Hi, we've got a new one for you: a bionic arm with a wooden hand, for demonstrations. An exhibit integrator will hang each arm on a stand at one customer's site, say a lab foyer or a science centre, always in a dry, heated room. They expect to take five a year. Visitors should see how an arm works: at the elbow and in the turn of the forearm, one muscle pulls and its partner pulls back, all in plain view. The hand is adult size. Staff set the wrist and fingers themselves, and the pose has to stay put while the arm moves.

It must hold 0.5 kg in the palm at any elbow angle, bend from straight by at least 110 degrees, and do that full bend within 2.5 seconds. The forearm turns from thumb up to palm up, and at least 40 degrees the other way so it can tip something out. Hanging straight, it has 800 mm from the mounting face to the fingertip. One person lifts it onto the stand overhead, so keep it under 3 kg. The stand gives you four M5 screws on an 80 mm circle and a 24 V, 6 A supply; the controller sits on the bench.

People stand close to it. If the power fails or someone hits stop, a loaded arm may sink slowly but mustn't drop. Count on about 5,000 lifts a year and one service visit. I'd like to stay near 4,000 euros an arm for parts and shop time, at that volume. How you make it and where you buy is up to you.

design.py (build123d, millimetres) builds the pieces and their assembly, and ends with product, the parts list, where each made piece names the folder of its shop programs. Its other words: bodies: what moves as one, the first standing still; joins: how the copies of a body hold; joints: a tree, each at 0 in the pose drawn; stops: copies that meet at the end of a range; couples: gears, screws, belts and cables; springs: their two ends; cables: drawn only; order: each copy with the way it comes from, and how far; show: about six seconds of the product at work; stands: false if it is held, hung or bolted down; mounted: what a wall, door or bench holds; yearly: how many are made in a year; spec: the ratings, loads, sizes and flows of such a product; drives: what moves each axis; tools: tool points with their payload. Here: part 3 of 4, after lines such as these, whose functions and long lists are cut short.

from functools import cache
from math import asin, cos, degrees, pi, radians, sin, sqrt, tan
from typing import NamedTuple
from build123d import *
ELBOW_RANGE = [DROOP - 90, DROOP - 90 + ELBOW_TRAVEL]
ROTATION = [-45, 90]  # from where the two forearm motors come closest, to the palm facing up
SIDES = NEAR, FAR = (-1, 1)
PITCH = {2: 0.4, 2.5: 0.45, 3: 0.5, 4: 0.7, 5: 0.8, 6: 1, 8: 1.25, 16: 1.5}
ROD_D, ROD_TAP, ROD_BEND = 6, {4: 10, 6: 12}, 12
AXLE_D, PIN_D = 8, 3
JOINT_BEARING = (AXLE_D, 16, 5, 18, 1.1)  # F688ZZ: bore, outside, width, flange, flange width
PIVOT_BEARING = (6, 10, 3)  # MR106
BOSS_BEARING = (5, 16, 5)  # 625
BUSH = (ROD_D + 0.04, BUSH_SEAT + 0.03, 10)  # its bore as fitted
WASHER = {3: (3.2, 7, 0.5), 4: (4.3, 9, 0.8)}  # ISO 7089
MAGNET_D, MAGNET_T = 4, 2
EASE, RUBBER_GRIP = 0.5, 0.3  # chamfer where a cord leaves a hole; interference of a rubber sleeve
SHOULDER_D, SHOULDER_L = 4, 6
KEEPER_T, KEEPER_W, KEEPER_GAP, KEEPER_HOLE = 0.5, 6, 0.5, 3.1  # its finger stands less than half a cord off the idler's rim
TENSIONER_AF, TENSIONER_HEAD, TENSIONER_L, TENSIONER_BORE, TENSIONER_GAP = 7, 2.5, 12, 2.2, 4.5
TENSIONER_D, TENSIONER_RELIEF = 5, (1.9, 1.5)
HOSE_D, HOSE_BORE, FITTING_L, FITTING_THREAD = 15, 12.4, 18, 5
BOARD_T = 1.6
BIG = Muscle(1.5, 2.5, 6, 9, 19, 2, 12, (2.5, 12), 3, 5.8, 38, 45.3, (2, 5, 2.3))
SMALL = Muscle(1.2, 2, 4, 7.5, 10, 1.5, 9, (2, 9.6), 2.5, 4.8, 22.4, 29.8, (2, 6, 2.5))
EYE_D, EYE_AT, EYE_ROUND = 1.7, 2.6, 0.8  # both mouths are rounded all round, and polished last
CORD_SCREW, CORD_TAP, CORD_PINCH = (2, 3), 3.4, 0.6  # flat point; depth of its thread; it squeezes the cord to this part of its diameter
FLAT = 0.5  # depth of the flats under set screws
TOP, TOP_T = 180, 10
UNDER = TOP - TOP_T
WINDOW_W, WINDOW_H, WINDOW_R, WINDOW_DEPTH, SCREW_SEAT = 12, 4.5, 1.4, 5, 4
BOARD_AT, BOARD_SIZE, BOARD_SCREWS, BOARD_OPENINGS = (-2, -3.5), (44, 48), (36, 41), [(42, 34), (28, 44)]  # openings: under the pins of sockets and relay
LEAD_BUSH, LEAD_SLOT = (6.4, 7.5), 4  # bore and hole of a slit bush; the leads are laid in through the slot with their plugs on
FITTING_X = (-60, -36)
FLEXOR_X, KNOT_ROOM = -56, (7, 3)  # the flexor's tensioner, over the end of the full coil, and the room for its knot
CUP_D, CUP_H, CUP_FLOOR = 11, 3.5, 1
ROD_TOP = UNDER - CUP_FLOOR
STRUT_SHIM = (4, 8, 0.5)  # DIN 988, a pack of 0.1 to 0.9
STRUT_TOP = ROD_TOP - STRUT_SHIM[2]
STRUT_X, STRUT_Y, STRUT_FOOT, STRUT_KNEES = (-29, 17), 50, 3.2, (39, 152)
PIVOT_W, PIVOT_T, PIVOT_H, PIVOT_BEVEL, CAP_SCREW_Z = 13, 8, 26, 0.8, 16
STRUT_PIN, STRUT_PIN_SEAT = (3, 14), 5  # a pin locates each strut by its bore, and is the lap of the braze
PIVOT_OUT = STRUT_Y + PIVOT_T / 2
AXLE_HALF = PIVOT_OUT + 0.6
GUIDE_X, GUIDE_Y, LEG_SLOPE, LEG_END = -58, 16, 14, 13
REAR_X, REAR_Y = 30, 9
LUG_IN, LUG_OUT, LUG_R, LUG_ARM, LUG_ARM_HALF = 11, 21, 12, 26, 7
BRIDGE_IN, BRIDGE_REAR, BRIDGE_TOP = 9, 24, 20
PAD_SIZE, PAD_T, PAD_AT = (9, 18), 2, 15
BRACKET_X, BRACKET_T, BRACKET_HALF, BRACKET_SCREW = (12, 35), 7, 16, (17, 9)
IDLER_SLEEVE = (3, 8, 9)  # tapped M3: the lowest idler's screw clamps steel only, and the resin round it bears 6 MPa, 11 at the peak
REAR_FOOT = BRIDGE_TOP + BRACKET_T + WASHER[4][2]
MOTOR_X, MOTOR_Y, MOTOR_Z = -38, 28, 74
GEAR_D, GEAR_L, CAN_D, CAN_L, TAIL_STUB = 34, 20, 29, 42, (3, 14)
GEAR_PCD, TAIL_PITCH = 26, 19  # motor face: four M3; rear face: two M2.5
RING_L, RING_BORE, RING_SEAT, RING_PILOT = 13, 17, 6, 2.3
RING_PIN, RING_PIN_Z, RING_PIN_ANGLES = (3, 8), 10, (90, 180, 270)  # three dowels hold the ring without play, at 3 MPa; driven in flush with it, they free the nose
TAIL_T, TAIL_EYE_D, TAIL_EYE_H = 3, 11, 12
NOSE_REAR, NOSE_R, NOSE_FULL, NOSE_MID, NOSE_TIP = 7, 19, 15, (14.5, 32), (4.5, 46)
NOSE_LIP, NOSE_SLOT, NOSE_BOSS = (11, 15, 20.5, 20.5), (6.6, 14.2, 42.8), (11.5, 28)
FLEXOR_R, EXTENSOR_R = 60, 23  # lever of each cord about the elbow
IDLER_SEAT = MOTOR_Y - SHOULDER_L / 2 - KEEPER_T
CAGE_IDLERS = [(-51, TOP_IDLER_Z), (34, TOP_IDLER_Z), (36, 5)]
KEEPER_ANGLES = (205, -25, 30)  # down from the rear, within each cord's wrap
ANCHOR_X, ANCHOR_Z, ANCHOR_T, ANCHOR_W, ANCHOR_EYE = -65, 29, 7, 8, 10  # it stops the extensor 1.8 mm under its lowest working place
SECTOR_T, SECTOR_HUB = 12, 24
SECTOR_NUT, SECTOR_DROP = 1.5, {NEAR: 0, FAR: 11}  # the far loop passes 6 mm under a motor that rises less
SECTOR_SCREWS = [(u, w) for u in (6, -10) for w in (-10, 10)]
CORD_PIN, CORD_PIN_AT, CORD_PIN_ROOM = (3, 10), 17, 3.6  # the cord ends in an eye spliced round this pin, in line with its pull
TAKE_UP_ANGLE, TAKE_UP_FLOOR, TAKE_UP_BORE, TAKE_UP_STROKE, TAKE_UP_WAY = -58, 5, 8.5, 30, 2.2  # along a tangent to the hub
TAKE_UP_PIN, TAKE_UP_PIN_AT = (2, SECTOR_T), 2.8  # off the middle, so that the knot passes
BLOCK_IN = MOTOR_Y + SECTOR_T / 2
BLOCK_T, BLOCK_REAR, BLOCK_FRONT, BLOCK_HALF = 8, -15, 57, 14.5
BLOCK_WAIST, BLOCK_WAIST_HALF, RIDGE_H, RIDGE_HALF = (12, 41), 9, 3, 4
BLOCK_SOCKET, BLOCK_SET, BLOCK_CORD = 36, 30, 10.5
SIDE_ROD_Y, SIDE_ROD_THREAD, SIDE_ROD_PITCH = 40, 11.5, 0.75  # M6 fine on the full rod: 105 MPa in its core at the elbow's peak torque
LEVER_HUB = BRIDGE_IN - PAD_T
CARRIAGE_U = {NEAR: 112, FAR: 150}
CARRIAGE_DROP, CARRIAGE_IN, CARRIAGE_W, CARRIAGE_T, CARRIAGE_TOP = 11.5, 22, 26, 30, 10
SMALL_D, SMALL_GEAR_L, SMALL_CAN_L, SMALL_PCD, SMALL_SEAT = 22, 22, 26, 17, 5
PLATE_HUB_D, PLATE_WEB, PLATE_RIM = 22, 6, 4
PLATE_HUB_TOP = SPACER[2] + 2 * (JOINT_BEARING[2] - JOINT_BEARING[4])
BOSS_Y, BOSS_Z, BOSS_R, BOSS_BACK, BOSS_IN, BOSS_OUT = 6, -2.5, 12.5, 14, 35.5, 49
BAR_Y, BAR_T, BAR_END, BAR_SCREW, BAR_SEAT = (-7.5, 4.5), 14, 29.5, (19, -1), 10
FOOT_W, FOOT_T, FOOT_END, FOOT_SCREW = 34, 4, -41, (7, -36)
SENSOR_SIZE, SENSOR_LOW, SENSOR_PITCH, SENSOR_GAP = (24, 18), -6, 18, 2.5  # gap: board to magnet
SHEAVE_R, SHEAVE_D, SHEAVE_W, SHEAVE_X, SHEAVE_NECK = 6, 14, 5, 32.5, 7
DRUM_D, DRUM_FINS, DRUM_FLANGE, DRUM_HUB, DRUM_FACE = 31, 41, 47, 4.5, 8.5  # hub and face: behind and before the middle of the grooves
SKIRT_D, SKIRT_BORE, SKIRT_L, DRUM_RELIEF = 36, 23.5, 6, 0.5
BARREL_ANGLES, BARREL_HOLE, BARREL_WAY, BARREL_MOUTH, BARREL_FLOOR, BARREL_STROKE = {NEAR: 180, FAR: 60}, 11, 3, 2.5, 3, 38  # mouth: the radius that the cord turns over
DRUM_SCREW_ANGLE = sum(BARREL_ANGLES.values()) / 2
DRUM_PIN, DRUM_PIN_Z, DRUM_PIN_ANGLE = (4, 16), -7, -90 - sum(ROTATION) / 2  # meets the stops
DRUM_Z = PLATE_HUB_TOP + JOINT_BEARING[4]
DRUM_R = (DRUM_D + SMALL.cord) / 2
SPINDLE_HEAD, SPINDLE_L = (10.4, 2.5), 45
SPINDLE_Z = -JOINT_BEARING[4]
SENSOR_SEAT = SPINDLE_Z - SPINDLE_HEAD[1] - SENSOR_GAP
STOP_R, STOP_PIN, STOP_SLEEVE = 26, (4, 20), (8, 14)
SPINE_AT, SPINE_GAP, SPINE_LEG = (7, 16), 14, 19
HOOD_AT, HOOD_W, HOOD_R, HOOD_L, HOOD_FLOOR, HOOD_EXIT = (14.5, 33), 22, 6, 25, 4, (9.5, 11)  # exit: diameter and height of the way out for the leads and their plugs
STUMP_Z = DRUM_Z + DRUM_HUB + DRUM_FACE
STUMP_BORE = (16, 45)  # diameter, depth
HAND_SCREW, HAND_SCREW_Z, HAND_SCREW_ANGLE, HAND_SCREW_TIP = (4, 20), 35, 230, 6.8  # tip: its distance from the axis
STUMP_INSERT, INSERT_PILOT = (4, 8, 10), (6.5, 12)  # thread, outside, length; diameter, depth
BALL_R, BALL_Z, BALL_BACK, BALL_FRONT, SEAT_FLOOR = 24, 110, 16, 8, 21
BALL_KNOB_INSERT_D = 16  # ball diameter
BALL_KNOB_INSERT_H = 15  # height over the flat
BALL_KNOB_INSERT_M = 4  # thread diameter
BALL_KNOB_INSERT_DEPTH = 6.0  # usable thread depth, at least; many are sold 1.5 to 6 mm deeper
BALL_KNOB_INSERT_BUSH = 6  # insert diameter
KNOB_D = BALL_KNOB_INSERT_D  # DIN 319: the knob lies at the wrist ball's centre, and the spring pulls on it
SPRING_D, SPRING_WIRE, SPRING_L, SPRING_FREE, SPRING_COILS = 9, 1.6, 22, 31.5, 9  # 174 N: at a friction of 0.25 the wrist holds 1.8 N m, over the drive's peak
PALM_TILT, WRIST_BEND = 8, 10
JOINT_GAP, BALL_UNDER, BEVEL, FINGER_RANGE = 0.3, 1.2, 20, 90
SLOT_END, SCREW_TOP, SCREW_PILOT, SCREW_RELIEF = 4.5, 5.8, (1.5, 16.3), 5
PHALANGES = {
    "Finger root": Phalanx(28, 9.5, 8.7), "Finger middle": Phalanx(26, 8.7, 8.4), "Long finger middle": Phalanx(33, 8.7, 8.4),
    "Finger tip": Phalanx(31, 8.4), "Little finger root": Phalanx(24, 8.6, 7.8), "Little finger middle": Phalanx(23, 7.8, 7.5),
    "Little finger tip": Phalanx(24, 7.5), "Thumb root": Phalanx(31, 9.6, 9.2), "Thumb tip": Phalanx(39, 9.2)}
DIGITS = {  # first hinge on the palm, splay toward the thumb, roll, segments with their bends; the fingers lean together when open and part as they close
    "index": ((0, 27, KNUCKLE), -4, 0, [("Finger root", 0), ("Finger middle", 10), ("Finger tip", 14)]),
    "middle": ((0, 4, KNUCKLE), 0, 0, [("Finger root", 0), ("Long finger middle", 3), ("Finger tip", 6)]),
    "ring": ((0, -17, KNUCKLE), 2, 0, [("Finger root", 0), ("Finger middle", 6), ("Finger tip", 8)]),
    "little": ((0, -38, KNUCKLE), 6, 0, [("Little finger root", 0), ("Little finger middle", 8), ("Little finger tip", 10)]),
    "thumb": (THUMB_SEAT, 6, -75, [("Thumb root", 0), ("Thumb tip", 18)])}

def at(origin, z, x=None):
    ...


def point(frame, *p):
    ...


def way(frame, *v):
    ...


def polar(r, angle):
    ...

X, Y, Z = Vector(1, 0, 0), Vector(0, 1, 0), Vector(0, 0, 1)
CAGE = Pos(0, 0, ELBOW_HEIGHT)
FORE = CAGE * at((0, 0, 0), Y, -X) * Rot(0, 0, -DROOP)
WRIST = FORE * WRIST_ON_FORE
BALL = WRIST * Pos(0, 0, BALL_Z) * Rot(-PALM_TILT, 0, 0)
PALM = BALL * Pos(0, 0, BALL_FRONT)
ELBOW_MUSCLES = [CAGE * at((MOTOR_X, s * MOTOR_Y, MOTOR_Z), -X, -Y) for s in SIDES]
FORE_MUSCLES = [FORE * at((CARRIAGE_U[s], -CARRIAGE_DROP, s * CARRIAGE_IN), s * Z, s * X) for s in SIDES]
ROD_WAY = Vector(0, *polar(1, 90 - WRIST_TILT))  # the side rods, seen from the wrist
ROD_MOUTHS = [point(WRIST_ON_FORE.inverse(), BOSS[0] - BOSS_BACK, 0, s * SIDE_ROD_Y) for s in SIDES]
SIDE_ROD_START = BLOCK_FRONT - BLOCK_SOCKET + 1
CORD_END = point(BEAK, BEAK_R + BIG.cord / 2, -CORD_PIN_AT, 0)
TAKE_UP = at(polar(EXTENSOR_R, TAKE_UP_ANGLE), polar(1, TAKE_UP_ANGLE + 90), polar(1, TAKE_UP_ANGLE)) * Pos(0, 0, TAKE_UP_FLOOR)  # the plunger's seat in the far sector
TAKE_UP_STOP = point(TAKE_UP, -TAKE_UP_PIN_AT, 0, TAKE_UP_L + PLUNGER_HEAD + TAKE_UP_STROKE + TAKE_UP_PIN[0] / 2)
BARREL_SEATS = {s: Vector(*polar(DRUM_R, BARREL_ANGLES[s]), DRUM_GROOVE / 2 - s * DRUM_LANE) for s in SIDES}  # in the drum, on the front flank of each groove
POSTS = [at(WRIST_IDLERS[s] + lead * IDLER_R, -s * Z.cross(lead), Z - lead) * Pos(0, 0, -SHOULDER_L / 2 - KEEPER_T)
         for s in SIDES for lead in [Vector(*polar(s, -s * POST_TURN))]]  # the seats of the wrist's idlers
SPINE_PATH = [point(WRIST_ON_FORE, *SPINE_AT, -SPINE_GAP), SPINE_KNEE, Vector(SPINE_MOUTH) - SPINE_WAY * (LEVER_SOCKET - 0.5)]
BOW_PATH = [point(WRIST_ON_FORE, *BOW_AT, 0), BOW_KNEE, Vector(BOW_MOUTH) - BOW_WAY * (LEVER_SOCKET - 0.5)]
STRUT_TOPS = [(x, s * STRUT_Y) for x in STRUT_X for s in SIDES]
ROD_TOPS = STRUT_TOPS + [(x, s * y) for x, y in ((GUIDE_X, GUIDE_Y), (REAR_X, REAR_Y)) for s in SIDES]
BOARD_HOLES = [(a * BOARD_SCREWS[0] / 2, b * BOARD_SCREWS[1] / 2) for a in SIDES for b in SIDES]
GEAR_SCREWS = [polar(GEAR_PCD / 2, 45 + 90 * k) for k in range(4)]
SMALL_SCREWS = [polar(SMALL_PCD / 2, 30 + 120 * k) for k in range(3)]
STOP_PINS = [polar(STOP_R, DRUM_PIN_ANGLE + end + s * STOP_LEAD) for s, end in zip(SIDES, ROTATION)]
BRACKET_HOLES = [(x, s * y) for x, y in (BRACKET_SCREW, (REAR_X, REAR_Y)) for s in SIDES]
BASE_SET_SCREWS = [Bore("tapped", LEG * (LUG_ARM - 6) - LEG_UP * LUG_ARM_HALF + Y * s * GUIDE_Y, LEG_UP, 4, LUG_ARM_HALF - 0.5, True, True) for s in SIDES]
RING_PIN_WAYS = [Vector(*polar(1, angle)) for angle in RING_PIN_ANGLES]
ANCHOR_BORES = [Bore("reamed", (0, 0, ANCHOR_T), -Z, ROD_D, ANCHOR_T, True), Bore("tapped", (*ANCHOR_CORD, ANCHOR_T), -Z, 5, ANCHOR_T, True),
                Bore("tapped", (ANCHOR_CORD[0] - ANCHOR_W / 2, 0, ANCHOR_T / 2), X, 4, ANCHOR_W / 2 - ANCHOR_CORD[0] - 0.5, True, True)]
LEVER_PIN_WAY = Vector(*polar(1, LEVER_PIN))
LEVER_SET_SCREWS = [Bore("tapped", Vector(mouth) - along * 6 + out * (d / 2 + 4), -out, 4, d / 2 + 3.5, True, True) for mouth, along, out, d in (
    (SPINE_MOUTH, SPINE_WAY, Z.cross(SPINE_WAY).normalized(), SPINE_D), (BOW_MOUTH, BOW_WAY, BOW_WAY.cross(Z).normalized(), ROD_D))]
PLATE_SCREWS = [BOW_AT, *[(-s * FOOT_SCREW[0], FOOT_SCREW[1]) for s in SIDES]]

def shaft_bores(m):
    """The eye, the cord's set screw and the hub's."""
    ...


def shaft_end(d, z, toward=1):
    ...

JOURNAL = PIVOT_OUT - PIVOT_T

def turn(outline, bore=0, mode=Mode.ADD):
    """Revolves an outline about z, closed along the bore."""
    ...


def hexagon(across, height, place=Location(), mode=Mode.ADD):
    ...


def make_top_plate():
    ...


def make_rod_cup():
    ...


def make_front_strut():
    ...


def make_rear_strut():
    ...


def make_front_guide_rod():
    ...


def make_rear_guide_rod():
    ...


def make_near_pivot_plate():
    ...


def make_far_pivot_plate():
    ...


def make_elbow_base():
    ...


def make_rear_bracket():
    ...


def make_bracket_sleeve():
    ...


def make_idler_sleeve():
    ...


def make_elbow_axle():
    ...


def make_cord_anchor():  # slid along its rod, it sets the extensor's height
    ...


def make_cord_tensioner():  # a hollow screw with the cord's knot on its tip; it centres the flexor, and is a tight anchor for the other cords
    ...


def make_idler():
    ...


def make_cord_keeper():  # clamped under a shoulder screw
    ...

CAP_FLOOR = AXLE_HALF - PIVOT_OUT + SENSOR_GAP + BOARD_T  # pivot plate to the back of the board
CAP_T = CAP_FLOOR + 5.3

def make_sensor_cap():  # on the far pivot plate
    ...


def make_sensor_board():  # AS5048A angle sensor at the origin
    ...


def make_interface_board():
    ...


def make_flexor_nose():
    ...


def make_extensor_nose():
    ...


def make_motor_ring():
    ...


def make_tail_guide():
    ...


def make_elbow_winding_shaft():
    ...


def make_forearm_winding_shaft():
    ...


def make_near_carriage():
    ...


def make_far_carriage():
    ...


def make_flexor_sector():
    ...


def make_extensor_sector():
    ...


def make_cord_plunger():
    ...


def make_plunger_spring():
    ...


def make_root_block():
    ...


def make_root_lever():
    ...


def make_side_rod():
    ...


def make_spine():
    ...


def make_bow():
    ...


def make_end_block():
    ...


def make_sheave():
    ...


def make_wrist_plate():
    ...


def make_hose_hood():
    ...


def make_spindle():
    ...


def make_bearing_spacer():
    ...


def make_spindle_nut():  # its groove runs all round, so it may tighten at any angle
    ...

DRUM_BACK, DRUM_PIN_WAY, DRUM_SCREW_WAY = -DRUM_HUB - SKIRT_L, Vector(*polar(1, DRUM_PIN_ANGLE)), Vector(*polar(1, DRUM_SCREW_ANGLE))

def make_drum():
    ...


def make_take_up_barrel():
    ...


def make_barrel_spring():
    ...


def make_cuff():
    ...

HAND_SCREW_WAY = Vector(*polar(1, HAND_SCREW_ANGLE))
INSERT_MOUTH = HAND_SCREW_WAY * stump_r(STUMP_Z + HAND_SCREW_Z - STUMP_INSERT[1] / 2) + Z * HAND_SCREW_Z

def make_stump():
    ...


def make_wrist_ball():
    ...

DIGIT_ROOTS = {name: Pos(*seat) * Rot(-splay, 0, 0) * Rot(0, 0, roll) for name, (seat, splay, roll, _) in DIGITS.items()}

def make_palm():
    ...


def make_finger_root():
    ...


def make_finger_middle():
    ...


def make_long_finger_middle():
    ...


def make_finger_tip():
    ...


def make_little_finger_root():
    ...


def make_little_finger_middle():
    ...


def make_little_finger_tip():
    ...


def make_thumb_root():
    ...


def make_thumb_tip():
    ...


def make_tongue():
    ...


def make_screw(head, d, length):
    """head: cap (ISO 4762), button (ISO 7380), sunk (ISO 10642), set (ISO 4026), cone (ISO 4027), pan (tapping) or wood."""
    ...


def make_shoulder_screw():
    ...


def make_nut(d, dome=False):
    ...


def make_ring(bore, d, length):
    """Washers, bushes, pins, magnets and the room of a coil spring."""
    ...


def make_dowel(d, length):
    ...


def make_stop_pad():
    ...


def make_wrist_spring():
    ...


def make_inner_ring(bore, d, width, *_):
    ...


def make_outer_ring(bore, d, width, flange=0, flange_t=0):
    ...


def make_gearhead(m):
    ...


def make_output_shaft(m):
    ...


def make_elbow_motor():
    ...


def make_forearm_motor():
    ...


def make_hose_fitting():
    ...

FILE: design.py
def make_ball_knob_insert_insert():
    low = Align.CENTER, Align.CENTER, Align.MIN
    with BuildPart() as insert:
        Cylinder(BALL_KNOB_INSERT_BUSH / 2, BALL_KNOB_INSERT_DEPTH + 1.5, align=low)
        Cylinder(BALL_KNOB_INSERT_M / 2, BALL_KNOB_INSERT_DEPTH, align=low, mode=Mode.SUBTRACT)
        chamfer(insert.edges().group_by(Axis.Z)[0].sort_by(SortBy.RADIUS)[0], 0.08 * BALL_KNOB_INSERT_M)
    return insert.part


def make_ball_knob_insert_ball():
    low = Align.CENTER, Align.CENTER, Align.MIN
    with BuildPart() as ball:
        with Locations((0, 0, BALL_KNOB_INSERT_H - BALL_KNOB_INSERT_D / 2)):
            Sphere(BALL_KNOB_INSERT_D / 2)
        with Locations((0, 0, -BALL_KNOB_INSERT_D)):
            Cylinder(BALL_KNOB_INSERT_D, BALL_KNOB_INSERT_D, align=low, mode=Mode.SUBTRACT)  # the flat
        Cylinder(BALL_KNOB_INSERT_BUSH / 2, BALL_KNOB_INSERT_DEPTH + 1.5, align=low, mode=Mode.SUBTRACT)
    return ball.part


@cache
def make_wood_insert(m, d, length):
    with BuildPart() as insert:
        turn([*shaft_end(d, -length, -1), (d / 2, 0)], m)
        hexagon(m + 0.2, -0.3 * length, mode=Mode.SUBTRACT)
    return insert.part


# ---------------------------------------------------------------- places
def digit_frames(name):
    """For each segment of a digit: its piece, the place of the tongue that it turns on, and its own."""
    frames, hinge = [], PALM * DIGIT_ROOTS[name]
    for piece, bend in DIGITS[name][3]:
        frames.append((piece, hinge, hinge * Rot(0, bend, 0)))
        hinge = hinge * Rot(0, bend, 0) * Pos(0, 0, PHALANGES[piece].length)
    return frames


def segments(piece):
    return [place for name, _, place in SEGMENTS if name == piece]


def screwed_in(frame, bores, sunk=0):
    return [frame * at(b.way * sunk + b.at, -b.way) for b in bores]


SEGMENTS = [row for name in DIGITS for row in digit_frames(name)]
FLIP = Rot(180, 0, 0)
BLOCKS = [FORE * at((0, 0, s * BLOCK_IN), s * Z, X) for s in SIDES]
MOTOR_RINGS = [frame * at((0, 0, 0), Z, -s * X) for s, frame in zip(SIDES, ELBOW_MUSCLES)]
TAILS = [frame * at((0, 0, -GEAR_L - CAN_L), -Z, s * X) for s, frame in zip(SIDES, ELBOW_MUSCLES)]
BASE_BEARINGS = [CAGE * at((0, s * LUG_OUT, 0), -s * Y) for s in SIDES]
PIVOT_BEARINGS = [CAGE * at((0, s * JOURNAL, 0), s * Y) for s in SIDES]
AXLE_ENDS = [CAGE * at((0, s * AXLE_HALF, 0), -s * Y) for s in SIDES]
SPINDLE_BEARINGS = [WRIST * Pos(0, 0, SPINDLE_Z), WRIST * Pos(0, 0, DRUM_Z) * FLIP]
BOSS_BEARINGS = [WRIST * at((-s * BOSS_OUT, BOSS_Y, BOSS_Z), s * X) for s in SIDES]
NOSE_BEARINGS = [frame * Pos(0, 0, BIG.tip) * FLIP for frame in ELBOW_MUSCLES]
CARRIAGE_BEARINGS = [frame * Pos(0, 0, SMALL.tip) * FLIP for frame in FORE_MUSCLES]
SHEAVES = [WRIST * at((-s * SHEAVE_X, BOSS_Y, BOSS_Z), -s * X) for s in SIDES]
KEEPERS = [*[CAGE * at((x, IDLER_SEAT, z), Y, X) * Rot(0, 0, angle) for (x, z), angle in zip(CAGE_IDLERS, KEEPER_ANGLES)], *[WRIST * post for post in POSTS]]
IDLER_SEATS = [place * Pos(0, 0, KEEPER_T) for place in KEEPERS]
HOODS = [WRIST * at((-s * HOOD_AT[0], HOOD_AT[1], 0), -Z, -X) for s in SIDES]
FITTINGS = [*[CAGE * at((x, 0, UNDER), -Z, polar(1, turn_)) for x, turn_ in zip(FITTING_X, (0, 90))], *[hood * Pos(0, 0, HOOD_L) * Rot(0, 0, 90 - s * 30) for s, hood in zip(SIDES, HOODS)]]
TENSIONERS = [CAGE * at((FLEXOR_X, -MOTOR_Y, UNDER - TENSIONER_GAP), -Z), CAGE * Pos(ANCHOR_X, MOTOR_Y, ANCHOR_Z + ANCHOR_T),
              *[FORE * at((BLOCK_FRONT, -BLOCK_CORD, s * (BLOCK_IN + BLOCK_T / 2)), X, Y) for s in SIDES]]
BRACKET_SEATS = [*[CAGE * Pos(*p, BRIDGE_TOP + BRACKET_T) for p in BRACKET_HOLES], *[CAGE * Pos(*p, BRIDGE_TOP) * FLIP for p in BRACKET_HOLES[2:]]]
CAP = CAGE * at((0, PIVOT_OUT, 0), Y, -X)
SENSOR_BOARDS = [CAP * at((0, 0, CAP_FLOOR), -Z, -Y), WRIST * Pos(0, 0, SENSOR_SEAT - BOARD_T)]
INTERFACE = CAGE * Pos(*BOARD_AT, UNDER + SCREW_SEAT)
END_WASHERS = [place * FLIP for place in (AXLE_ENDS[0], *BOSS_BEARINGS)]
DRUM = WRIST * Pos(0, 0, DRUM_Z + DRUM_HUB)
BARRELS = [DRUM * Pos(BARREL_SEATS[s]) for s in SIDES]
STUMP = WRIST * Pos(0, 0, STUMP_Z)
PLUNGER = FORE * Pos(0, 0, MOTOR_Y) * TAKE_UP

PLUNGERS = [PLUNGER, *[place * Pos(0, 0, BARREL_FLOOR) for place in BARRELS]]
KNOB = WRIST * Pos(0, 0, BALL_Z + KNOB_D / 2 - BALL_KNOB_INSERT_H)
SPRING_FOOT = STUMP_Z + STUMP_BORE[1] - WASHER[4][2] - SPRING_L

if __name__ == "__main__":
    assembly = Compound(children=[
        CAGE * Pos(0, 0, UNDER) * make_top_plate(),  # Top plate-1
        *[CAGE * Pos(*p, (STRUT_TOP if p in STRUT_TOPS else ROD_TOP) + CUP_FLOOR) * FLIP * make_rod_cup() for p in ROD_TOPS],  # Rod cup
        *[CAGE * Pos(*p, UNDER) * FLIP * make_ring(*STRUT_SHIM) for p in STRUT_TOPS],  # Strut shim
        *[CAGE * Pos(*p, UNDER + SCREW_SEAT) * make_screw("cap", 4, 12) for p in ROD_TOPS],  # Rod screw
        *[CAGE * Pos(STRUT_X[0], s * STRUT_Y, STRUT_TOP) * make_front_strut() for s in SIDES],  # Front strut
        *[CAGE * Pos(STRUT_X[1], s * STRUT_Y, STRUT_TOP) * make_rear_strut() for s in SIDES],  # Rear strut
        CAGE * Pos(0, -STRUT_Y, 0) * make_near_pivot_plate(),  # Near pivot plate-1
        CAGE * Pos(0, STRUT_Y, 0) * make_far_pivot_plate(),  # Far pivot plate-1
        *[CAGE * Pos(end * STRUT_FOOT, s * STRUT_Y, PIVOT_H - STRUT_PIN_SEAT) * make_dowel(*STRUT_PIN) for s in SIDES for end in SIDES],  # Strut pin
        *[place * make_outer_ring(*PIVOT_BEARING) for place in PIVOT_BEARINGS],  # Pivot bearing outer ring
        *[place * make_inner_ring(*PIVOT_BEARING) for place in PIVOT_BEARINGS],  # Pivot bearing inner ring
        *[CAGE * Pos(GUIDE_X, s * GUIDE_Y, ROD_TOP) * make_front_guide_rod() for s in SIDES],  # Front guide rod
        *[CAGE * Pos(REAR_X, s * REAR_Y, REAR_FOOT) * make_rear_guide_rod() for s in SIDES],  # Rear guide rod
        CAGE * make_elbow_base(),  # Elbow base-1
        *[place * make_screw("set", 4, 4) for place in screwed_in(CAGE, BASE_SET_SCREWS)],  # Base set screw
        *[place * make_outer_ring(*JOINT_BEARING) for place in BASE_BEARINGS],  # Elbow bearing outer ring
        *[place * make_inner_ring(*JOINT_BEARING) for place in BASE_BEARINGS],  # Elbow bearing inner ring
        *[CAGE * place * make_stop_pad() for place in (at((PAD_AT, 0, BRIDGE_IN), -Z, X), at((BRIDGE_IN, 0, PAD_AT), -X, Z))],  # Stop pad
        CAGE * Pos(0, 0, BRIDGE_TOP) * make_rear_bracket(),  # Rear bracket-1
        *[CAGE * Pos(*p, BRIDGE_TOP) * make_bracket_sleeve() for p in BRACKET_HOLES],  # Bracket sleeve
        *[place * make_ring(*WASHER[4]) for place in BRACKET_SEATS],  # Bracket washer
        *[place * Pos(0, 0, WASHER[4][2]) * make_screw("cap", 4, 14) for place in BRACKET_SEATS[:2]],  # Bracket screw
        *[place * Pos(0, 0, WASHER[4][2]) * make_screw("cap", 4, 16) for place in BRACKET_SEATS[4:]],  # Rod foot screw
        CAGE * Pos(GUIDE_X, GUIDE_Y, ANCHOR_Z) * make_cord_anchor(),  # Cord anchor-1
        screwed_in(CAGE * Pos(GUIDE_X, GUIDE_Y, ANCHOR_Z), ANCHOR_BORES[2:])[0] * make_screw("set", 4, 8),  # Anchor set screw-1
        *[place * make_cord_tensioner() for place in TENSIONERS],  # Cord tensioner
        TENSIONERS[0] * Pos(0, 0, -TENSIONER_GAP) * make_nut(TENSIONER_D),  # Tensioner nut-1
        *[place * Pos(0, 0, SHOULDER_L / 2) * make_idler() for place in IDLER_SEATS],  # Idler
        *[place * make_shoulder_screw() for place in IDLER_SEATS],  # Shoulder screw
        *[place * make_cord_keeper() for place in KEEPERS],  # Cord keeper
        KEEPERS[2] * Pos(0, 0, -IDLER_SLEEVE[2]) * make_idler_sleeve(),  # Idler sleeve-1
        *[place * make_hose_fitting() for place in FITTINGS],  # Hose fitting
        CAGE * Pos(REAR_X, 0, UNDER) * make_ring(LEAD_BUSH[0], LEAD_BUSH[1] + RUBBER_GRIP, TOP_T),  # Lead bush-1
        INTERFACE * make_interface_board(),  # Interface board-1
        *[INTERFACE * Pos(*p, BOARD_T) * make_screw("cap", 2.5, 5) for p in BOARD_HOLES],  # Board screw
        CAP * make_sensor_cap(),  # Sensor cap-1
        CAP * Pos(0, CAP_SCREW_Z, CAP_T - 4) * make_screw("cap", 3, 10),  # Cap screw-1
        *[place * make_sensor_board() for place in SENSOR_BOARDS],  # Sensor board
        *[SENSOR_BOARDS[0] * Pos(s * SENSOR_PITCH / 2, 0, BOARD_T) * make_screw("pan", 2.2, 6.5) for s in SIDES],  # Elbow sensor screw
        *[SENSOR_BOARDS[1] * Pos(s * SENSOR_PITCH / 2, 0, 0) * FLIP * make_screw("cap", 2, 6) for s in SIDES],  # Wrist sensor screw
        *[place * make_ring(0, MAGNET_D, MAGNET_T) for place in (AXLE_ENDS[1], WRIST * Pos(0, 0, SPINDLE_Z - SPINDLE_HEAD[1]))],  # Sensor magnet
        ELBOW_MUSCLES[0] * make_flexor_nose(),  # Flexor nose-1
        ELBOW_MUSCLES[1] * make_extensor_nose(),  # Extensor nose-1
        *[CAGE * at((GUIDE_X, s * GUIDE_Y, MOTOR_Z + end * NOSE_BOSS[1] / 2), -end * Z) * make_ring(*BUSH) for s in SIDES for end in SIDES],  # Nose bush
        *[place * make_motor_ring() for place in MOTOR_RINGS],  # Motor ring
        *[frame * Pos(*p, RING_SEAT) * make_screw("cap", 3, 10) for frame in ELBOW_MUSCLES for p in GEAR_SCREWS],  # Ring screw
        *[place * at(out * NOSE_R + Z * RING_PIN_Z, -out) * make_dowel(*RING_PIN) for place in MOTOR_RINGS for out in RING_PIN_WAYS],  # Ring pin
        *[frame * make_gearhead(BIG) for frame in ELBOW_MUSCLES],  # Elbow gearhead
        *[frame * Pos(0, 0, -GEAR_L) * make_elbow_motor() for frame in ELBOW_MUSCLES],  # Elbow motor
        *[frame * make_output_shaft(BIG) for frame in ELBOW_MUSCLES],  # Elbow motor shaft
        *[frame * make_elbow_winding_shaft() for frame in ELBOW_MUSCLES],  # Elbow winding shaft
        *[screwed_in(frame, shaft_bores(BIG)[-1:], FLAT)[0] * make_screw("set", 3, 3) for frame in ELBOW_MUSCLES],  # Elbow shaft set screw
        *[place * make_outer_ring(*BIG.bearing) for place in NOSE_BEARINGS],  # Nose bearing outer ring
        *[place * make_inner_ring(*BIG.bearing) for place in NOSE_BEARINGS],  # Nose bearing inner ring
        *[place * make_tail_guide() for place in TAILS],  # Tail guide
        *[place * Pos(0, s * TAIL_PITCH / 2, TAIL_T) * make_screw("button", 2.5, 6) for place in TAILS for s in SIDES],  # Tail screw
        FORE * make_elbow_axle(),  # Elbow axle-1
        *[place * make_ring(*WASHER[3]) for place in END_WASHERS],  # End washer
        *[place * Pos(0, 0, WASHER[3][2]) * make_screw("button", 3, 6) for place in END_WASHERS],  # End screw
        FORE * make_root_lever(),  # Root lever-1
        FORE * at(LEVER_PIN_WAY * LEVER_HUB, -LEVER_PIN_WAY) * make_ring(1.8, PIN_D, 16),  # Lever pin-1
        *[place * make_screw("set", 4, 4) for place in screwed_in(FORE, LEVER_SET_SCREWS)],  # Lever set screw
        *[place * make_root_block() for place in BLOCKS],  # Root block
        *[place * at((0, -12, BLOCK_T / 2), Y) * make_ring(1.8, PIN_D, 24) for place in BLOCKS],  # Block pin
        *[place * at((BLOCK_SET, s * BLOCK_WAIST_HALF, SIDE_ROD_Y - BLOCK_IN - 1), s * Y) * make_screw("set", 4, 6) for place in BLOCKS for s in SIDES],  # Block set screw
        FORE * Pos(0, 0, -MOTOR_Y) * make_flexor_sector(),  # Flexor sector-1
        FORE * Pos(0, 0, MOTOR_Y) * make_extensor_sector(),  # Extensor sector-1
        FORE * Pos(CORD_END + Z * (SECTOR_T / 2 - MOTOR_Y - CORD_PIN[1] - 0.5)) * make_dowel(*CORD_PIN),  # Cord pin-1
        PLUNGER * make_plunger_spring(),  # Plunger spring-1
        *[place * make_cord_plunger() for place in PLUNGERS],  # Cord plunger
        FORE * Pos(TAKE_UP_STOP + Z * (MOTOR_Y - SECTOR_T / 2)) * make_dowel(*TAKE_UP_PIN),  # Plunger pin-1
        *[place * Pos(*p, BLOCK_T) * make_screw("sunk", 3, 20) for place in BLOCKS for p in SECTOR_SCREWS],  # Sector screw
        *[place * Pos(*p, -SECTOR_T / 2 - SECTOR_NUT) * FLIP * make_nut(3) for place in BLOCKS for p in SECTOR_SCREWS],  # Sector nut
        *[FORE * at((SIDE_ROD_START, 0, s * SIDE_ROD_Y), X) * make_side_rod() for s in SIDES],  # Side rod
        *[WRIST * at(mouth, -ROD_WAY, X) * make_nut(ROD_D) for mouth in ROD_MOUTHS],  # Lock nut
        FORE * Pos(SPINE_PATH[0]) * make_spine(),  # Spine-1
        WRIST * Pos(*SPINE_AT, PLATE_WEB + 1.5) * make_screw("set", 6, 30),  # Spine stud-1
        FORE * Pos(BOW_PATH[0]) * make_bow(),  # Bow-1
        FORE_MUSCLES[0] * make_near_carriage(),  # Near carriage-1
        FORE_MUSCLES[1] * make_far_carriage(),  # Far carriage-1
        *[FORE * at((CARRIAGE_U[s] + end * CARRIAGE_W / 2, 0, s * SIDE_ROD_Y), -end * X) * make_ring(*BUSH) for s in SIDES for end in SIDES],  # Carriage bush
        *[frame * make_gearhead(SMALL) for frame in FORE_MUSCLES],  # Forearm gearhead
        *[frame * Pos(0, 0, -SMALL_GEAR_L) * make_forearm_motor() for frame in FORE_MUSCLES],  # Forearm motor
        *[frame * make_output_shaft(SMALL) for frame in FORE_MUSCLES],  # Forearm motor shaft
        *[frame * Pos(*p, SMALL_SEAT) * make_screw("cap", 2, 8) for frame in FORE_MUSCLES for p in SMALL_SCREWS],  # Forearm motor screw
        *[frame * make_forearm_winding_shaft() for frame in FORE_MUSCLES],  # Forearm winding shaft
        *[screwed_in(frame, shaft_bores(SMALL)[-1:])[0] * make_screw("set", 2.5, 3) for frame in FORE_MUSCLES],  # Forearm shaft set screw
        *[frame * at((0, CORD_PINCH * m.cord - EYE_D / 2 + CORD_SCREW[1], m.eye_at), Y) * make_screw("set", *CORD_SCREW) for m, frames in ((BIG, ELBOW_MUSCLES), (SMALL, FORE_MUSCLES)) for frame in frames],  # Cord set screw
        *[place * make_outer_ring(*SMALL.bearing) for place in CARRIAGE_BEARINGS],  # Carriage bearing outer ring
        *[place * make_inner_ring(*SMALL.bearing) for place in CARRIAGE_BEARINGS],  # Carriage bearing inner ring
        WRIST * make_end_block(),  # End block-1
        *[place * make_sheave() for place in SHEAVES],  # Sheave
        *[place * make_outer_ring(*BOSS_BEARING) for place in BOSS_BEARINGS],  # Boss bearing outer ring
        *[place * make_inner_ring(*BOSS_BEARING) for place in BOSS_BEARINGS],  # Boss bearing inner ring
        WRIST * make_wrist_plate(),  # Wrist plate-1
        *[WRIST * Pos(s * BAR_SCREW[0], BAR_SCREW[1], -BAR_SEAT) * FLIP * make_screw("cap", 4, 16) for s in SIDES],  # End block screw
        *[WRIST * Pos(*p, PLATE_WEB) * make_screw("cap", 4, 14) for p in PLATE_SCREWS],  # Plate screw
        *[WRIST * Pos(*p, -FOOT_T) * FLIP * make_nut(4, dome=True) for p in PLATE_SCREWS[1:]],  # Dome nut
        *[place * make_hose_hood() for place in HOODS],  # Hose hood
        *[place * Pos(0, 0, HOOD_FLOOR) * make_screw("cap", 4, 10) for place in HOODS],  # Hood screw
        *[WRIST * Pos(*p, 0) * make_dowel(*STOP_PIN) for p in STOP_PINS],  # Stop pin
        *[WRIST * Pos(*p, PLATE_WEB) * make_ring(STOP_PIN[0] - RUBBER_GRIP, *STOP_SLEEVE) for p in STOP_PINS],  # Stop sleeve
        *[place * make_outer_ring(*JOINT_BEARING) for place in SPINDLE_BEARINGS],  # Spindle bearing outer ring
        *[place * make_inner_ring(*JOINT_BEARING) for place in SPINDLE_BEARINGS],  # Spindle bearing inner ring
        WRIST * Pos(0, 0, SPINDLE_Z) * Rot(0, 0, DRUM_SCREW_ANGLE - 90) * make_spindle(),  # Spindle-1
        WRIST * Pos(0, 0, SPINDLE_Z + JOINT_BEARING[2]) * make_bearing_spacer(),  # Bearing spacer-1
        DRUM * make_drum(),  # Drum-1
        DRUM * at(DRUM_SCREW_WAY * (AXLE_D / 2 - FLAT + 10), DRUM_SCREW_WAY) * make_screw("set", 4, 10),  # Drum screw-1
        DRUM * at(DRUM_PIN_WAY * SKIRT_BORE / 2 + Z * DRUM_PIN_Z, DRUM_PIN_WAY) * make_dowel(*DRUM_PIN),  # Drum pin-1
        *[place * make_take_up_barrel() for place in BARRELS],  # Take-up barrel
        *[place * make_barrel_spring() for place in PLUNGERS[1:]],  # Barrel spring
        STUMP * make_spindle_nut(),  # Spindle nut-1
        WRIST * make_cuff(),  # Cuff-1
        STUMP * make_stump(),  # Stump-1
        STUMP * at(INSERT_MOUTH - HAND_SCREW_WAY, HAND_SCREW_WAY) * make_wood_insert(*STUMP_INSERT),  # Stump insert-1
        STUMP * at(HAND_SCREW_WAY * (HAND_SCREW_TIP + HAND_SCREW[1]) + Z * HAND_SCREW_Z, HAND_SCREW_WAY) * make_screw("cone", *HAND_SCREW),  # Hand screw-1
        *[WRIST * Pos(0, 0, SPRING_FOOT + z) * make_ring(*WASHER[4]) for z in (SPRING_L, -WASHER[4][2])],  # Spring washer
        WRIST * Pos(0, 0, SPRING_FOOT) * make_wrist_spring(),  # Wrist spring-1
        WRIST * Pos(0, 0, SPRING_FOOT - WASHER[4][2]) * FLIP * make_screw("cap", 4, 55),  # Wrist screw-1
        KNOB * make_ball_knob_insert_ball(),  # Wrist knob-1
        KNOB * make_ball_knob_insert_insert(),  # Knob insert-1
        BALL * make_wrist_ball(),  # Wrist ball-1
        PALM * make_palm(),  # Palm-1
        *[hinge * make_tongue() for _, hinge, _ in SEGMENTS],  # Tongue
        *[place * at((0, SCREW_TOP, 0), Y) * make_screw("wood", 2, 12) for *_, place in SEGMENTS],  # Knuckle screw
        *[place * make_finger_root() for place in segments("Finger root")],  # Finger root
        *[place * make_finger_middle() for place in segments("Finger middle")],  # Finger middle
        *[place * make_long_finger_middle() for place in segments("Long finger middle")],  # Long finger middle
        *[place * make_finger_tip() for place in segments("Finger tip")],  # Finger tip
        *[place * make_little_finger_root() for place in segments("Little finger root")],  # Little finger root
        *[place * make_little_finger_middle() for place in segments("Little finger middle")],  # Little finger middle
        *[place * make_little_finger_tip() for place in segments("Little finger tip")],  # Little finger tip
        *[place * make_thumb_root() for place in segments("Thumb root")],  # Thumb root
        *[place * make_thumb_tip() for place in segments("Thumb tip")],  # Thumb tip
    ])


# ---------------------------------------------------------------- pieces
def copies(name, count=2, first=1):
    return [f"{name}-{k}" for k in range(first, first + count)]


def made(material, finish, *names):
    return {name: {"folder": name.lower().replace(" ", "_").replace("-", "_"), "material": material, "finish": finish} for name in names}


def bought(what, *names, **more):
    return {name: {"bought": what, **more} for name in names}


def thread(male, d, start, end, pitch=None):
    return {"male": male, "d": d, "pitch": pitch or PITCH[d], "from": start, "to": end}


def bearing(name, what, grams):
    return {**bought(what, f"{name} outer ring", material="bearing steel", finish="dark steel", grams=0.7 * grams),
            **bought(what, f"{name} inner ring", material="bearing steel", finish="steel", grams=0.3 * grams)}


# Both gear motors are ordered with short output shafts; their encoders lie in the end caps
ELBOW_MOTOR = "planetary gear motor 34 mm, 23 to 1, 24 V, 1.1 A, 235 rpm, 0.53 N m, with Hall encoder"
FOREARM_MOTOR = "planetary gear motor 22 mm, 24 V, 0.25 A, 90 rpm, 0.25 N m, with Hall encoder and JST SH socket"
WRIST_KNOB = "ball knob with brass insert DIN 319 E16, M4, black"
PIECES = {
    **made("aluminium 6061-T6", "aluminium", "Top plate", "Rod cup", "Elbow base", "Cord anchor", "Motor ring", "End block", "Wrist plate", "Drum", "Sheave", "Take-up barrel", "Spindle nut"),
    **made("aluminium 6061-T6", "#77797a paint", "Root lever"),
    **made("acetal (POM)", "#77797a plastic", "Hose hood"),
    **made("stainless steel 304", "steel", "Front strut", "Rear strut", "Near pivot plate", "Far pivot plate", "Front guide rod", "Rear guide rod", "Side rod", "Spine", "Bow", "Cord keeper"),
    **made("stainless steel 303", "stainless steel", "Elbow axle", "Spindle", "Bearing spacer", "Bracket sleeve", "Idler sleeve"),  # bright drawn bar; not magnetic, for the angle sensors
    **made("stainless steel 420", "steel", "Elbow winding shaft", "Forearm winding shaft"),
    **made("aluminium 6061-T6", "#b38d57 anodised aluminium", "Root block"),
    **made("brass C360", "nickel", "Cord tensioner"),
    **made("resin", "#e6e4d8 plastic", "Flexor sector", "Extensor sector", "Rear bracket", "Sensor cap", "Near carriage", "Far carriage"),
    **made("ABS", "#e6e4d8 plastic", "Flexor nose", "Extensor nose"),
    **made("ABS", "black plastic", "Tail guide"),
    **made("acetal (POM)", "white plastic", "Idler", "Cord plunger"),
    **made("FR4", "black plastic", "Interface board", "Sensor board"),
    **made("leather", "black rubber", "Cuff"),
    **made("spring steel", "steel", "Wrist spring", "Plunger spring", "Barrel spring"),
    **made("beech", "teak", "Stump", "Wrist ball", "Palm", "Tongue", *PHALANGES),
    **bought(ELBOW_MOTOR, "Elbow gearhead", material="steel", finish="black paint", grams=95, threads=[thread(False, 3, (*p, 0), (*p, -6)) for p in GEAR_SCREWS]),
    **bought(ELBOW_MOTOR, "Elbow motor", material="zinc steel", finish="zinc steel", grams=115,
             threads=[thread(False, 2.5, (0, s * TAIL_PITCH / 2, -CAN_L), (0, s * TAIL_PITCH / 2, 4.5 - CAN_L)) for s in SIDES]),
    **bought(ELBOW_MOTOR, "Elbow motor shaft", material="steel C45", finish="steel", grams=4),
    **bought(FOREARM_MOTOR, "Forearm gearhead", material="steel", finish="steel", grams=32, threads=[thread(False, 2, (*p, 0), (*p, -4)) for p in SMALL_SCREWS]),
    **bought(FOREARM_MOTOR, "Forearm motor", material="steel", finish="black paint", grams=42),
    **bought(FOREARM_MOTOR, "Forearm motor shaft", material="steel C45", finish="steel", grams=2),
    **bearing("Elbow bearing", "flanged ball bearing F688ZZ 8 x 16 x 5", 4.5),
    **bearing("Spindle bearing", "flanged ball bearing F688ZZ 8 x 16 x 5", 4.5),
    **bearing("Pivot bearing", "ball bearing MR106ZZ 6 x 10 x 3", 0.8),
    **bearing("Boss bearing", "ball bearing 625-2RS 5 x 16 x 5", 5),
    **bearing("Nose bearing", "ball bearing 682ZZ 2 x 5 x 2.3", 0.2),
    **bearing("Carriage bearing", "ball bearing MR62ZZ 2 x 6 x 2.5", 0.3),
    **bought("wrapped composite bush 6 x 8 x 10", "Nose bush", "Carriage bush", material="steel, bronze and PTFE", finish="steel", grams=1.6),
    **bought("conduit fitting M16 x 1.5 with saddle clamp and inner spigot, for 15 mm hose", "Hose fitting", material="brass", finish="nickel", grams=24,
             threads=[thread(True, 16, (0, 0, 0), (0, 0, -FITTING_THREAD))]),
    **bought("shoulder screw 4 x 6, M3, 12.9", "Shoulder screw", material="alloy steel 12.9", finish="blackened steel", grams=1.7, threads=[thread(True, 3, (0, 0, -1.5), (0, 0, -7))]),
    **bought("Rampa screw-in sleeve, M4 inside, 8 outside, 10 long", "Stump insert", material="zinc alloy", finish="zinc", grams=1.5,
             threads=[thread(False, 4, (0, 0, -10), (0, 0, -3)), thread(True, 8, (0, 0, 0), (0, 0, -10), -2.5)]),
    **bought("set screw with cone point ISO 4027 M4 x 20", "Hand screw", material="alloy steel 45H", finish="blackened steel", grams=1.4,
             threads=[thread(True, 4, (0, 0, 0), (0, 0, 1 - HAND_SCREW[1]))]),
    **bought(WRIST_KNOB, "Wrist knob", material="phenolic plastic", finish="polished black plastic", grams=2.7),
    **bought(WRIST_KNOB, "Knob insert", material="brass", finish="brass", grams=0.9, threads=[thread(False, BALL_KNOB_INSERT_M, (0, 0, 0), (0, 0, BALL_KNOB_INSERT_DEPTH))]),
    **bought("slotted spring pin ISO 8752 3 x 16", "Lever pin", material="spring steel", finish="blackened steel", grams=0.6),
    **bought("slotted spring pin ISO 8752 3 x 24", "Block pin", material="spring steel", finish="blackened steel", grams=0.8),
    **bought("rubber sleeve 3.7 x 8 x 14", "Stop sleeve", material="rubber NBR", finish="black rubber", grams=0.7),
    **bought("self-adhesive rubber pad 9 x 18 x 2, 90 Shore A", "Stop pad", material="rubber", finish="black rubber", grams=0.4),
    **bought("slit rubber cable bush 6.4 x 7.8 x 10", "Lead bush", material="rubber CR", finish="black rubber", grams=0.2),
    **bought("MAGNET 4x2", "Sensor magnet"),  # magnetised across its diameter
    **bought("hardened dowel pin 4 m6 x 20, steel, ISO 8734", "Stop pin", material="bearing steel", finish="steel", grams=2),
    **bought("hardened dowel pin 4 m6 x 16, steel, ISO 8734", "Drum pin", material="bearing steel", finish="steel", grams=1.6),
    **bought("ISO2338 3x14", "Strut pin", material="stainless steel 304", finish="stainless steel"),
    **bought("ISO2338 2x12", "Plunger pin"),
    **bought("ISO2338 3x8", "Ring pin"),
    **bought("ISO2338 3x10", "Cord pin"),
    **bought("ISO4762 M2x6", "Wrist sensor screw"),
    **bought("ISO4762 M2x8", "Forearm motor screw"),
    **bought("ISO4762 M2.5x5", "Board screw"),
    **bought("ISO4762 M3x10", "Ring screw", "Cap screw"),
    **bought("ISO4762 M4x12", "Rod screw", finish="stainless steel"),
    **bought("ISO4762 M4x10", "Hood screw", finish="stainless steel"),
    **bought("ISO4762 M4x16", "End block screw", "Rod foot screw", finish="stainless steel"),
    **bought("ISO4762 M4x55", "Wrist screw"),
    **bought("ISO7380 M2.5x6", "Tail screw", finish="blackened steel"),
    **bought("ISO7380 M3x6", "End screw", finish="stainless steel"),
    **bought("ISO10642 M3x20", "Sector screw", finish="zinc steel"),
    **bought("ISO4762 M4x14", "Plate screw", "Bracket screw", finish="stainless steel"),
    **bought("ISO4026 M2x3", "Cord set screw"),
    **bought("ISO4026 M2.5x3", "Forearm shaft set screw"),
    **bought("ISO4026 M3x3", "Elbow shaft set screw"),
    **bought("ISO4026 M4x4", "Base set screw", "Lever set screw"),
    **bought("ISO4026 M4x6", "Block set screw"),
    **bought("ISO4026 M4x8", "Anchor set screw"),
    **bought("ISO4026 M4x10", "Drum screw"),
    **bought("ISO4026 M6x30", "Spine stud", finish="zinc steel"),
    **bought("TAPPING 2.2x6.5", "Elbow sensor screw"),
    **bought("WOOD 2x12", "Knuckle screw", finish="brass"),
    **bought("ISO4032 M3", "Sector nut"),
    **bought("ISO4035 M5", "Tensioner nut"),
    **bought("ISO4035 M6x0.75", "Lock nut"),
    **bought("DIN1587 M4", "Dome nut"),
    **bought("shim ring 4 x 8 x 0.5, steel, DIN 988", "Strut shim", material="steel strip, cold rolled", finish="steel", grams=0.15),
    **bought("ISO7089 M3", "End washer"),
    **bought("ISO7089 M4", "Bracket washer", "Spring washer")}

# ---------------------------------------------------------------- bodies and joints
ELBOW_PAIR, FOREARM_PAIR = ("flexor", "extensor"), ("supinator", "pronator")
NOSES, CARRIAGES = ("Flexor nose-1", "Extensor nose-1"), ("Near carriage-1", "Far carriage-1")
SECTORS, PIVOTS = ("Flexor sector-1", "Extensor sector-1"), ("Near pivot plate-1", "Far pivot plate-1")
ALONG, ABOVE, FORWARD = way(FORE, X), way(FORE, Y), way(WRIST, Z)


def hinge(name, on, moves, place, **more):
    return {"name": name, "type": "hinge", "on": on, "moves": moves, "at": place.position, "axis": way(place, Z), **more}


def by_cord(follows, drive, ratio):
    return {"follows": follows, "drive": drive, "ratio": ratio, "cable": True}


BODIES = {
    "upper arm": ["Top plate-1"],
    "forearm": ["Elbow axle-1", "End washer-1", "End screw-1", "Sensor magnet-1", "Root lever-1", "Lever pin-1", "Spine-1", "Spine stud-1", "Bow-1", "End block-1",
                "Wrist plate-1", "Sensor board-2", *SECTORS, *copies("Block set screw", 4), *copies("Sector screw", 8), *copies("Sector nut", 8), *copies("Plate screw", 3),
                *copies("Cord tensioner", 2, 3), *copies("Hose fitting", 2, 3), *copies("Shoulder screw", 2, 4), *copies("Cord keeper", 2, 4), "Plunger spring-1", "Plunger pin-1", "Cord pin-1",
                *[copy for name in ("Pivot bearing inner ring", "Elbow bearing inner ring", "Lever set screw", "Root block", "Block pin", "Side rod",
                                    "Lock nut", "Boss bearing outer ring", "End block screw", "Dome nut", "Hose hood", "Hood screw", "Stop pin", "Stop sleeve",
                                    "Spindle bearing outer ring", "Wrist sensor screw") for copy in copies(name)]],
    "stump": ["Spindle-1", "Sensor magnet-2", *copies("Spindle bearing inner ring"), "Drum-1", "Drum screw-1", "Spindle nut-1", "Cuff-1", "Stump-1", "Stump insert-1",
              "Bearing spacer-1", "Drum pin-1", "Hand screw-1", *copies("Spring washer"), "Wrist spring-1", "Wrist screw-1", "Wrist knob-1", "Knob insert-1",
              *copies("Take-up barrel"), *copies("Barrel spring")],
    "hand": ["Palm-1", "Wrist ball-1"],
    **{f"plunger {k}": [f"Cord plunger-{k}"] for k in (1, 2, 3)}}
TAKE_UPS = {  # body, stroke, spring, and what stops the plunger at each end
    1: ("forearm", TAKE_UP_STROKE, "Plunger spring-1", ("Extensor sector-1", "Plunger pin-1")),
    **{k + 1: ("stump", BARREL_STROKE, f"Barrel spring-{k}", (f"Take-up barrel-{k}", "Stump-1")) for k in (1, 2)}}

JOINTS = [hinge("elbow", "upper arm", "forearm", FORE, range=ELBOW_RANGE),
          hinge("forearm rotation", "forearm", "stump", WRIST * Pos(0, 0, PLATE_HUB_TOP / 2), range=ROTATION),
          {"name": "wrist swivel", "type": "ball", "on": "stump", "moves": "hand", "at": BALL.position, "axis": way(BALL, Z),
           "range": {"tilt": [-WRIST_BEND, WRIST_BEND], "lean": [-WRIST_BEND, WRIST_BEND], "turn": [-180, 180]}, "holds_by": ["Wrist ball-1", "Stump-1"]},
          *[{"name": f"take-up {k}", "type": "slide", "on": on, "moves": f"plunger {k}", "at": PLUNGERS[k - 1].position, "axis": way(PLUNGERS[k - 1], Z),
             "range": [0, stroke], "holds_by": "load"} for k, (on, stroke, *_) in TAKE_UPS.items()]]
# On ABS only epoxy is used: it holds the noses' bearings, backs up the press fit of their bushes when warm, and a dot of it secures each tail screw.
JOINS = [["Wrist ball-1", "Palm-1", "glue"], ["Cuff-1", "Stump-1", "glue"], ["Sensor magnet-1", "Elbow axle-1", "glue"], ["Sensor magnet-2", "Spindle-1", "glue"],
         ["Lever pin-1", "Root lever-1", "press"], ["Lever pin-1", "Elbow axle-1", "press"], ["Lead bush-1", "Top plate-1", "press"],
         ["Stump insert-1", "Stump-1", "glue"], ["Plunger pin-1", "Extensor sector-1", "glue"], ["Wrist screw-1", "Knob insert-1", "glue"], ["Drum pin-1", "Drum-1", "press"],
         ["Idler sleeve-1", "Rear bracket-1", "glue"], ["Cord pin-1", "Flexor sector-1", "glue"]]
COUPLES = []
for k, s in enumerate(SIDES, 1):
    big, small, nose, slide = ELBOW_PAIR[k - 1], FOREARM_PAIR[k - 1], NOSES[k - 1], CARRIAGES[k - 1]
    lever = FLEXOR_R if s == NEAR else EXTENSOR_R
    BODIES[big] = [nose, *copies("Nose bush", 2, 2 * k - 1), *copies("Ring screw", 4, 4 * k - 3), *copies("Ring pin", 3, 3 * k - 2), *copies("Tail screw", 2, 2 * k - 1),
                   *[f"{name}-{k}" for name in ("Motor ring", "Elbow gearhead", "Elbow motor", "Nose bearing outer ring", "Tail guide")]]
    BODIES[f"{big} shaft"] = [f"{name}-{k}" for name in ("Elbow motor shaft", "Elbow winding shaft", "Elbow shaft set screw", "Cord set screw", "Nose bearing inner ring")]
    BODIES[small] = [slide, *copies("Carriage bush", 2, 2 * k - 1), *copies("Forearm motor screw", 3, 3 * k - 2),
                     *[f"{name}-{k}" for name in ("Forearm gearhead", "Forearm motor", "Carriage bearing outer ring")]]
    BODIES[f"{small} shaft"] = [f"{name}-{k}" for name in ("Forearm motor shaft", "Forearm winding shaft", "Forearm shaft set screw", "Carriage bearing inner ring")] + [f"Cord set screw-{k + 2}"]
    BODIES[f"sheave {k}"] = [f"Sheave-{k}", f"Boss bearing inner ring-{k}", f"End washer-{k + 1}", f"End screw-{k + 1}"]
    # Both halves of a cord wind on, so a muscle floats half as far as the cord's end moves.
    for name, on, frame, along, drive, travel, r, m, rail in (
            (big, "upper arm", ELBOW_MUSCLES[k - 1], Z, "elbow", ELBOW_RANGE, lever, BIG, point(CAGE, GUIDE_X, s * GUIDE_Y, MOTOR_Z)),
            (small, "forearm", FORE_MUSCLES[k - 1], s * ALONG, "forearm rotation", ROTATION, DRUM_R, SMALL, point(FORE, CARRIAGE_U[s], 0, s * SIDE_ROD_Y))):
        JOINTS += [{"name": f"{name} float", "type": "slide", "on": on, "moves": name, "at": rail, "axis": along, "range": [radians(a) * r / 2 for a in travel]},
                   hinge(f"{name} winding", name, f"{name} shaft", frame)]
        COUPLES += [by_cord(f"{name} float", drive, radians(1) * r / 2), by_cord(f"{name} winding", drive, (s if m is BIG else 1) * r / (2 * m.coil_r))]
    JOINTS.append(hinge(f"sheave {k}", "forearm", f"sheave {k}", SHEAVES[k - 1]))
    JOINS += [[f"{a}-{k}", b if b[-1].isdigit() else f"{b}-{k}", how] for a, b, how in (
        ("Pivot bearing outer ring", PIVOTS[k - 1], "press"), ("Pivot bearing inner ring", "Elbow axle-1", "glue"),
        ("Elbow bearing outer ring", "Elbow base-1", "press"), ("Elbow bearing inner ring", "Elbow axle-1", "glue"),
        ("Spindle bearing outer ring", "Wrist plate-1", "press"), ("Boss bearing outer ring", "End block-1", "glue"),
        ("Nose bearing outer ring", nose, "glue"), ("Carriage bearing outer ring", slide, "glue"),
        ("Nose bearing inner ring", "Elbow winding shaft", "glue"), ("Carriage bearing inner ring", "Forearm winding shaft", "glue"),  # weak, so that the tip pushes out when a motor is changed
        ("Block pin", "Root block", "press"), ("Block pin", "Elbow axle-1", "press"), ("Motor ring", nose, "press"), ("Take-up barrel", "Drum-1", "press"),
        ("Stop pad", "Elbow base-1", "glue"), ("Stop pin", "Wrist plate-1", "press"), ("Stop sleeve", "Stop pin", "press"))]
    for strut, pin in zip((f"Front strut-{k}", f"Rear strut-{k}"), copies("Strut pin", 2, 2 * k - 1)):  # silver-brazed by torch in a jig; the bearing's seat is bored afterwards
        JOINS += [[pin, PIVOTS[k - 1], "press"], [strut, pin, "solder"], [strut, PIVOTS[k - 1], "solder"]]
    JOINS += [[bush, holder, "press"] for name, holder in (("Nose bush", nose), ("Carriage bush", slide)) for bush in copies(name, 2, 2 * k - 1)]
    JOINS += [[pin, f"Motor ring-{k}", "press"] for pin in copies("Ring pin", 3, 3 * k - 2)]
for k, seat in enumerate(IDLER_SEATS, 1):
    BODIES[f"idler {k}"] = [f"Idler-{k}"]
    JOINTS.append(hinge(f"idler {k}", "upper arm" if k <= len(CAGE_IDLERS) else "forearm", f"idler {k}", seat * Pos(0, 0, SHOULDER_L / 2)))

SEGMENT_COPIES = [f"{piece}-{[row[0] for row in SEGMENTS[:k + 1]].count(piece)}" for k, (piece, *_) in enumerate(SEGMENTS)]
KNUCKLES = [(name, n, bend) for name, digit in DIGITS.items() for n, (_, bend) in enumerate(digit[3], 1)]
for k, ((name, n, bend), (_, _, place), copy) in enumerate(zip(KNUCKLES, SEGMENTS, SEGMENT_COPIES), 1):
    on = "hand" if n == 1 else f"{name} {n - 1}"
    BODIES[on].append(f"Tongue-{k}")
    BODIES[f"{name} {n}"] = [copy, f"Knuckle screw-{k}"]
    JOINS.append([f"Tongue-{k}", BODIES[on][0], "glue"])
    JOINTS.append(hinge(f"{name} {n}", on, f"{name} {n}", place * at((0, 0, 0), Y), range=[-bend, FINGER_RANGE - bend], holds_by=[f"Tongue-{k}", copy],
                        **({"after": {"thumb 1": 85}} if name == "index" else {})))  # the thumb lies over the index finger


# ---------------------------------------------------------------- order of assembly
def put(what, way_in=None, travel=30):
    step = {"put": [what] if isinstance(what, str) else what}
    return step if way_in is None else {**step, "path": way_in} if isinstance(way_in, list) else {**step, "from": way_in, "travel": travel}


def group(name, steps, way_in, travel=30):
    return [{"group": name, "steps": steps}, put(f"@{name}", way_in, travel)]


def rings(name, k):
    return [f"{name} bearing outer ring-{k}", f"{name} bearing inner ring-{k}"]


def each_side(steps):
    return [step for k, s in enumerate(SIDES, 1) for step in steps(k, s)]


def gear_motor(name, k):
    return put([f"{name} gearhead-{k}", f"{name} motor-{k}", f"{name} motor shaft-{k}"])


def root_steps(k, s):
    take_up = [put("Plunger spring-1", way(PLUNGER, Z), 60), put("Cord plunger-1", way(PLUNGER, Z), 60), put("Plunger pin-1", -Y)] if s == FAR else [put("Cord pin-1", Y)]
    return [*group(f"root {k}", [put(f"Root block-{k}"), put(f"Cord tensioner-{k + 2}", ALONG), put(SECTORS[k - 1], -s * Y), put(copies("Sector nut", 4, 4 * k - 3), -s * Y),
                                 put(copies("Sector screw", 4, 4 * k - 3), s * Y), *take_up], s * Y, 50), put(f"Block pin-{k}", -ABOVE, 40)]


def elbow_muscle_steps(k, s):
    nose = [put(NOSES[k - 1]), put(f"Nose bush-{2 * k - 1}", -Z), put(f"Nose bush-{2 * k}", Z)]
    return group(ELBOW_PAIR[k - 1], [
        gear_motor("Elbow", k), put(f"Elbow winding shaft-{k}", -X), put(f"Elbow shaft set screw-{k}", Z), put(f"Cord set screw-{k}", Z), put(f"Motor ring-{k}", -X, 50),
        put(copies("Ring screw", 4, 4 * k - 3), -X), *group(f"nose {k}", nose, -X, 45),
        *[put(pin, way(MOTOR_RINGS[k - 1], out)) for pin, out in zip(copies("Ring pin", 3, 3 * k - 2), RING_PIN_WAYS)],
        put(rings("Nose", k), -X), put(f"Tail guide-{k}", X), put(copies("Tail screw", 2, 2 * k - 1), X)], Z, 130)


def strut_steps(k, s):
    return group(f"struts {k}", [put(PIVOTS[k - 1]), put(copies("Strut pin", 2, 2 * k - 1), Z), put(f"Front strut-{k}", Z), put(f"Rear strut-{k}", Z), put(rings("Pivot", k), -s * Y)], s * Y)


def forearm_muscle_steps(k, s):
    slide = [put(CARRIAGES[k - 1]), put(f"Carriage bush-{2 * k - 1}", -ALONG), put(f"Carriage bush-{2 * k}", ALONG)]
    return group(FOREARM_PAIR[k - 1], [
        gear_motor("Forearm", k), put(f"Forearm winding shaft-{k}", s * Y), put(f"Forearm shaft set screw-{k}", ABOVE), put(f"Cord set screw-{k + 2}", ABOVE),
        *group(f"carriage {k}", slide, s * Y, 60), put(copies("Forearm motor screw", 3, 3 * k - 2), s * Y), put(rings("Carriage", k), s * Y)], ALONG, 120)


def sheave_steps(k, s):
    return [put(f"Sheave-{k}", s * Y), put(rings("Boss", k), s * Y), put(f"End washer-{k + 1}", s * Y), put(f"End screw-{k + 1}", s * Y)]


def idler_steps(k):
    out = way(KEEPERS[k - 1], Z)
    past_rim = out if k <= len(CAGE_IDLERS) else [out * (SHOULDER_L + 1), FORWARD * 30]
    return [put(f"Cord keeper-{k}", out, 45), put(f"Idler-{k}", past_rim, 45), put(f"Shoulder screw-{k}", out, 45)]


def knuckle_steps(k):
    _, tongue, place = SEGMENTS[k - 1]
    return group(f"segment {k}", [put(SEGMENT_COPIES[k - 1]), put(f"Tongue-{k}", -way(tongue, Z)), put(f"Knuckle screw-{k}", way(place, Y))], way(tongue, Z), 25)


END_BLOCK_STEPS = [put("End block-1"), *each_side(sheave_steps), put("Sensor board-2", -FORWARD), put(copies("Wrist sensor screw"), -FORWARD)]
WRIST_STEPS = [
    put("Wrist plate-1"), put(copies("Stop pin"), FORWARD), put(copies("Stop sleeve"), FORWARD), put(rings("Spindle", 1), -FORWARD), put("Spindle-1", -FORWARD, 60),
    put("Bearing spacer-1", FORWARD, 50), put(rings("Spindle", 2), FORWARD, 40), put("Sensor magnet-2", -FORWARD), *idler_steps(4), *idler_steps(5),
    *group("end block", END_BLOCK_STEPS, -FORWARD), put(copies("End block screw"), -FORWARD), put(copies("Plate screw", 2, 2), FORWARD), put(copies("Dome nut"), -FORWARD),
    put(copies("Hose hood"), -FORWARD), put(copies("Hood screw"), -FORWARD, 45), put("Hose fitting-3", -FORWARD), put("Hose fitting-4", -FORWARD)]
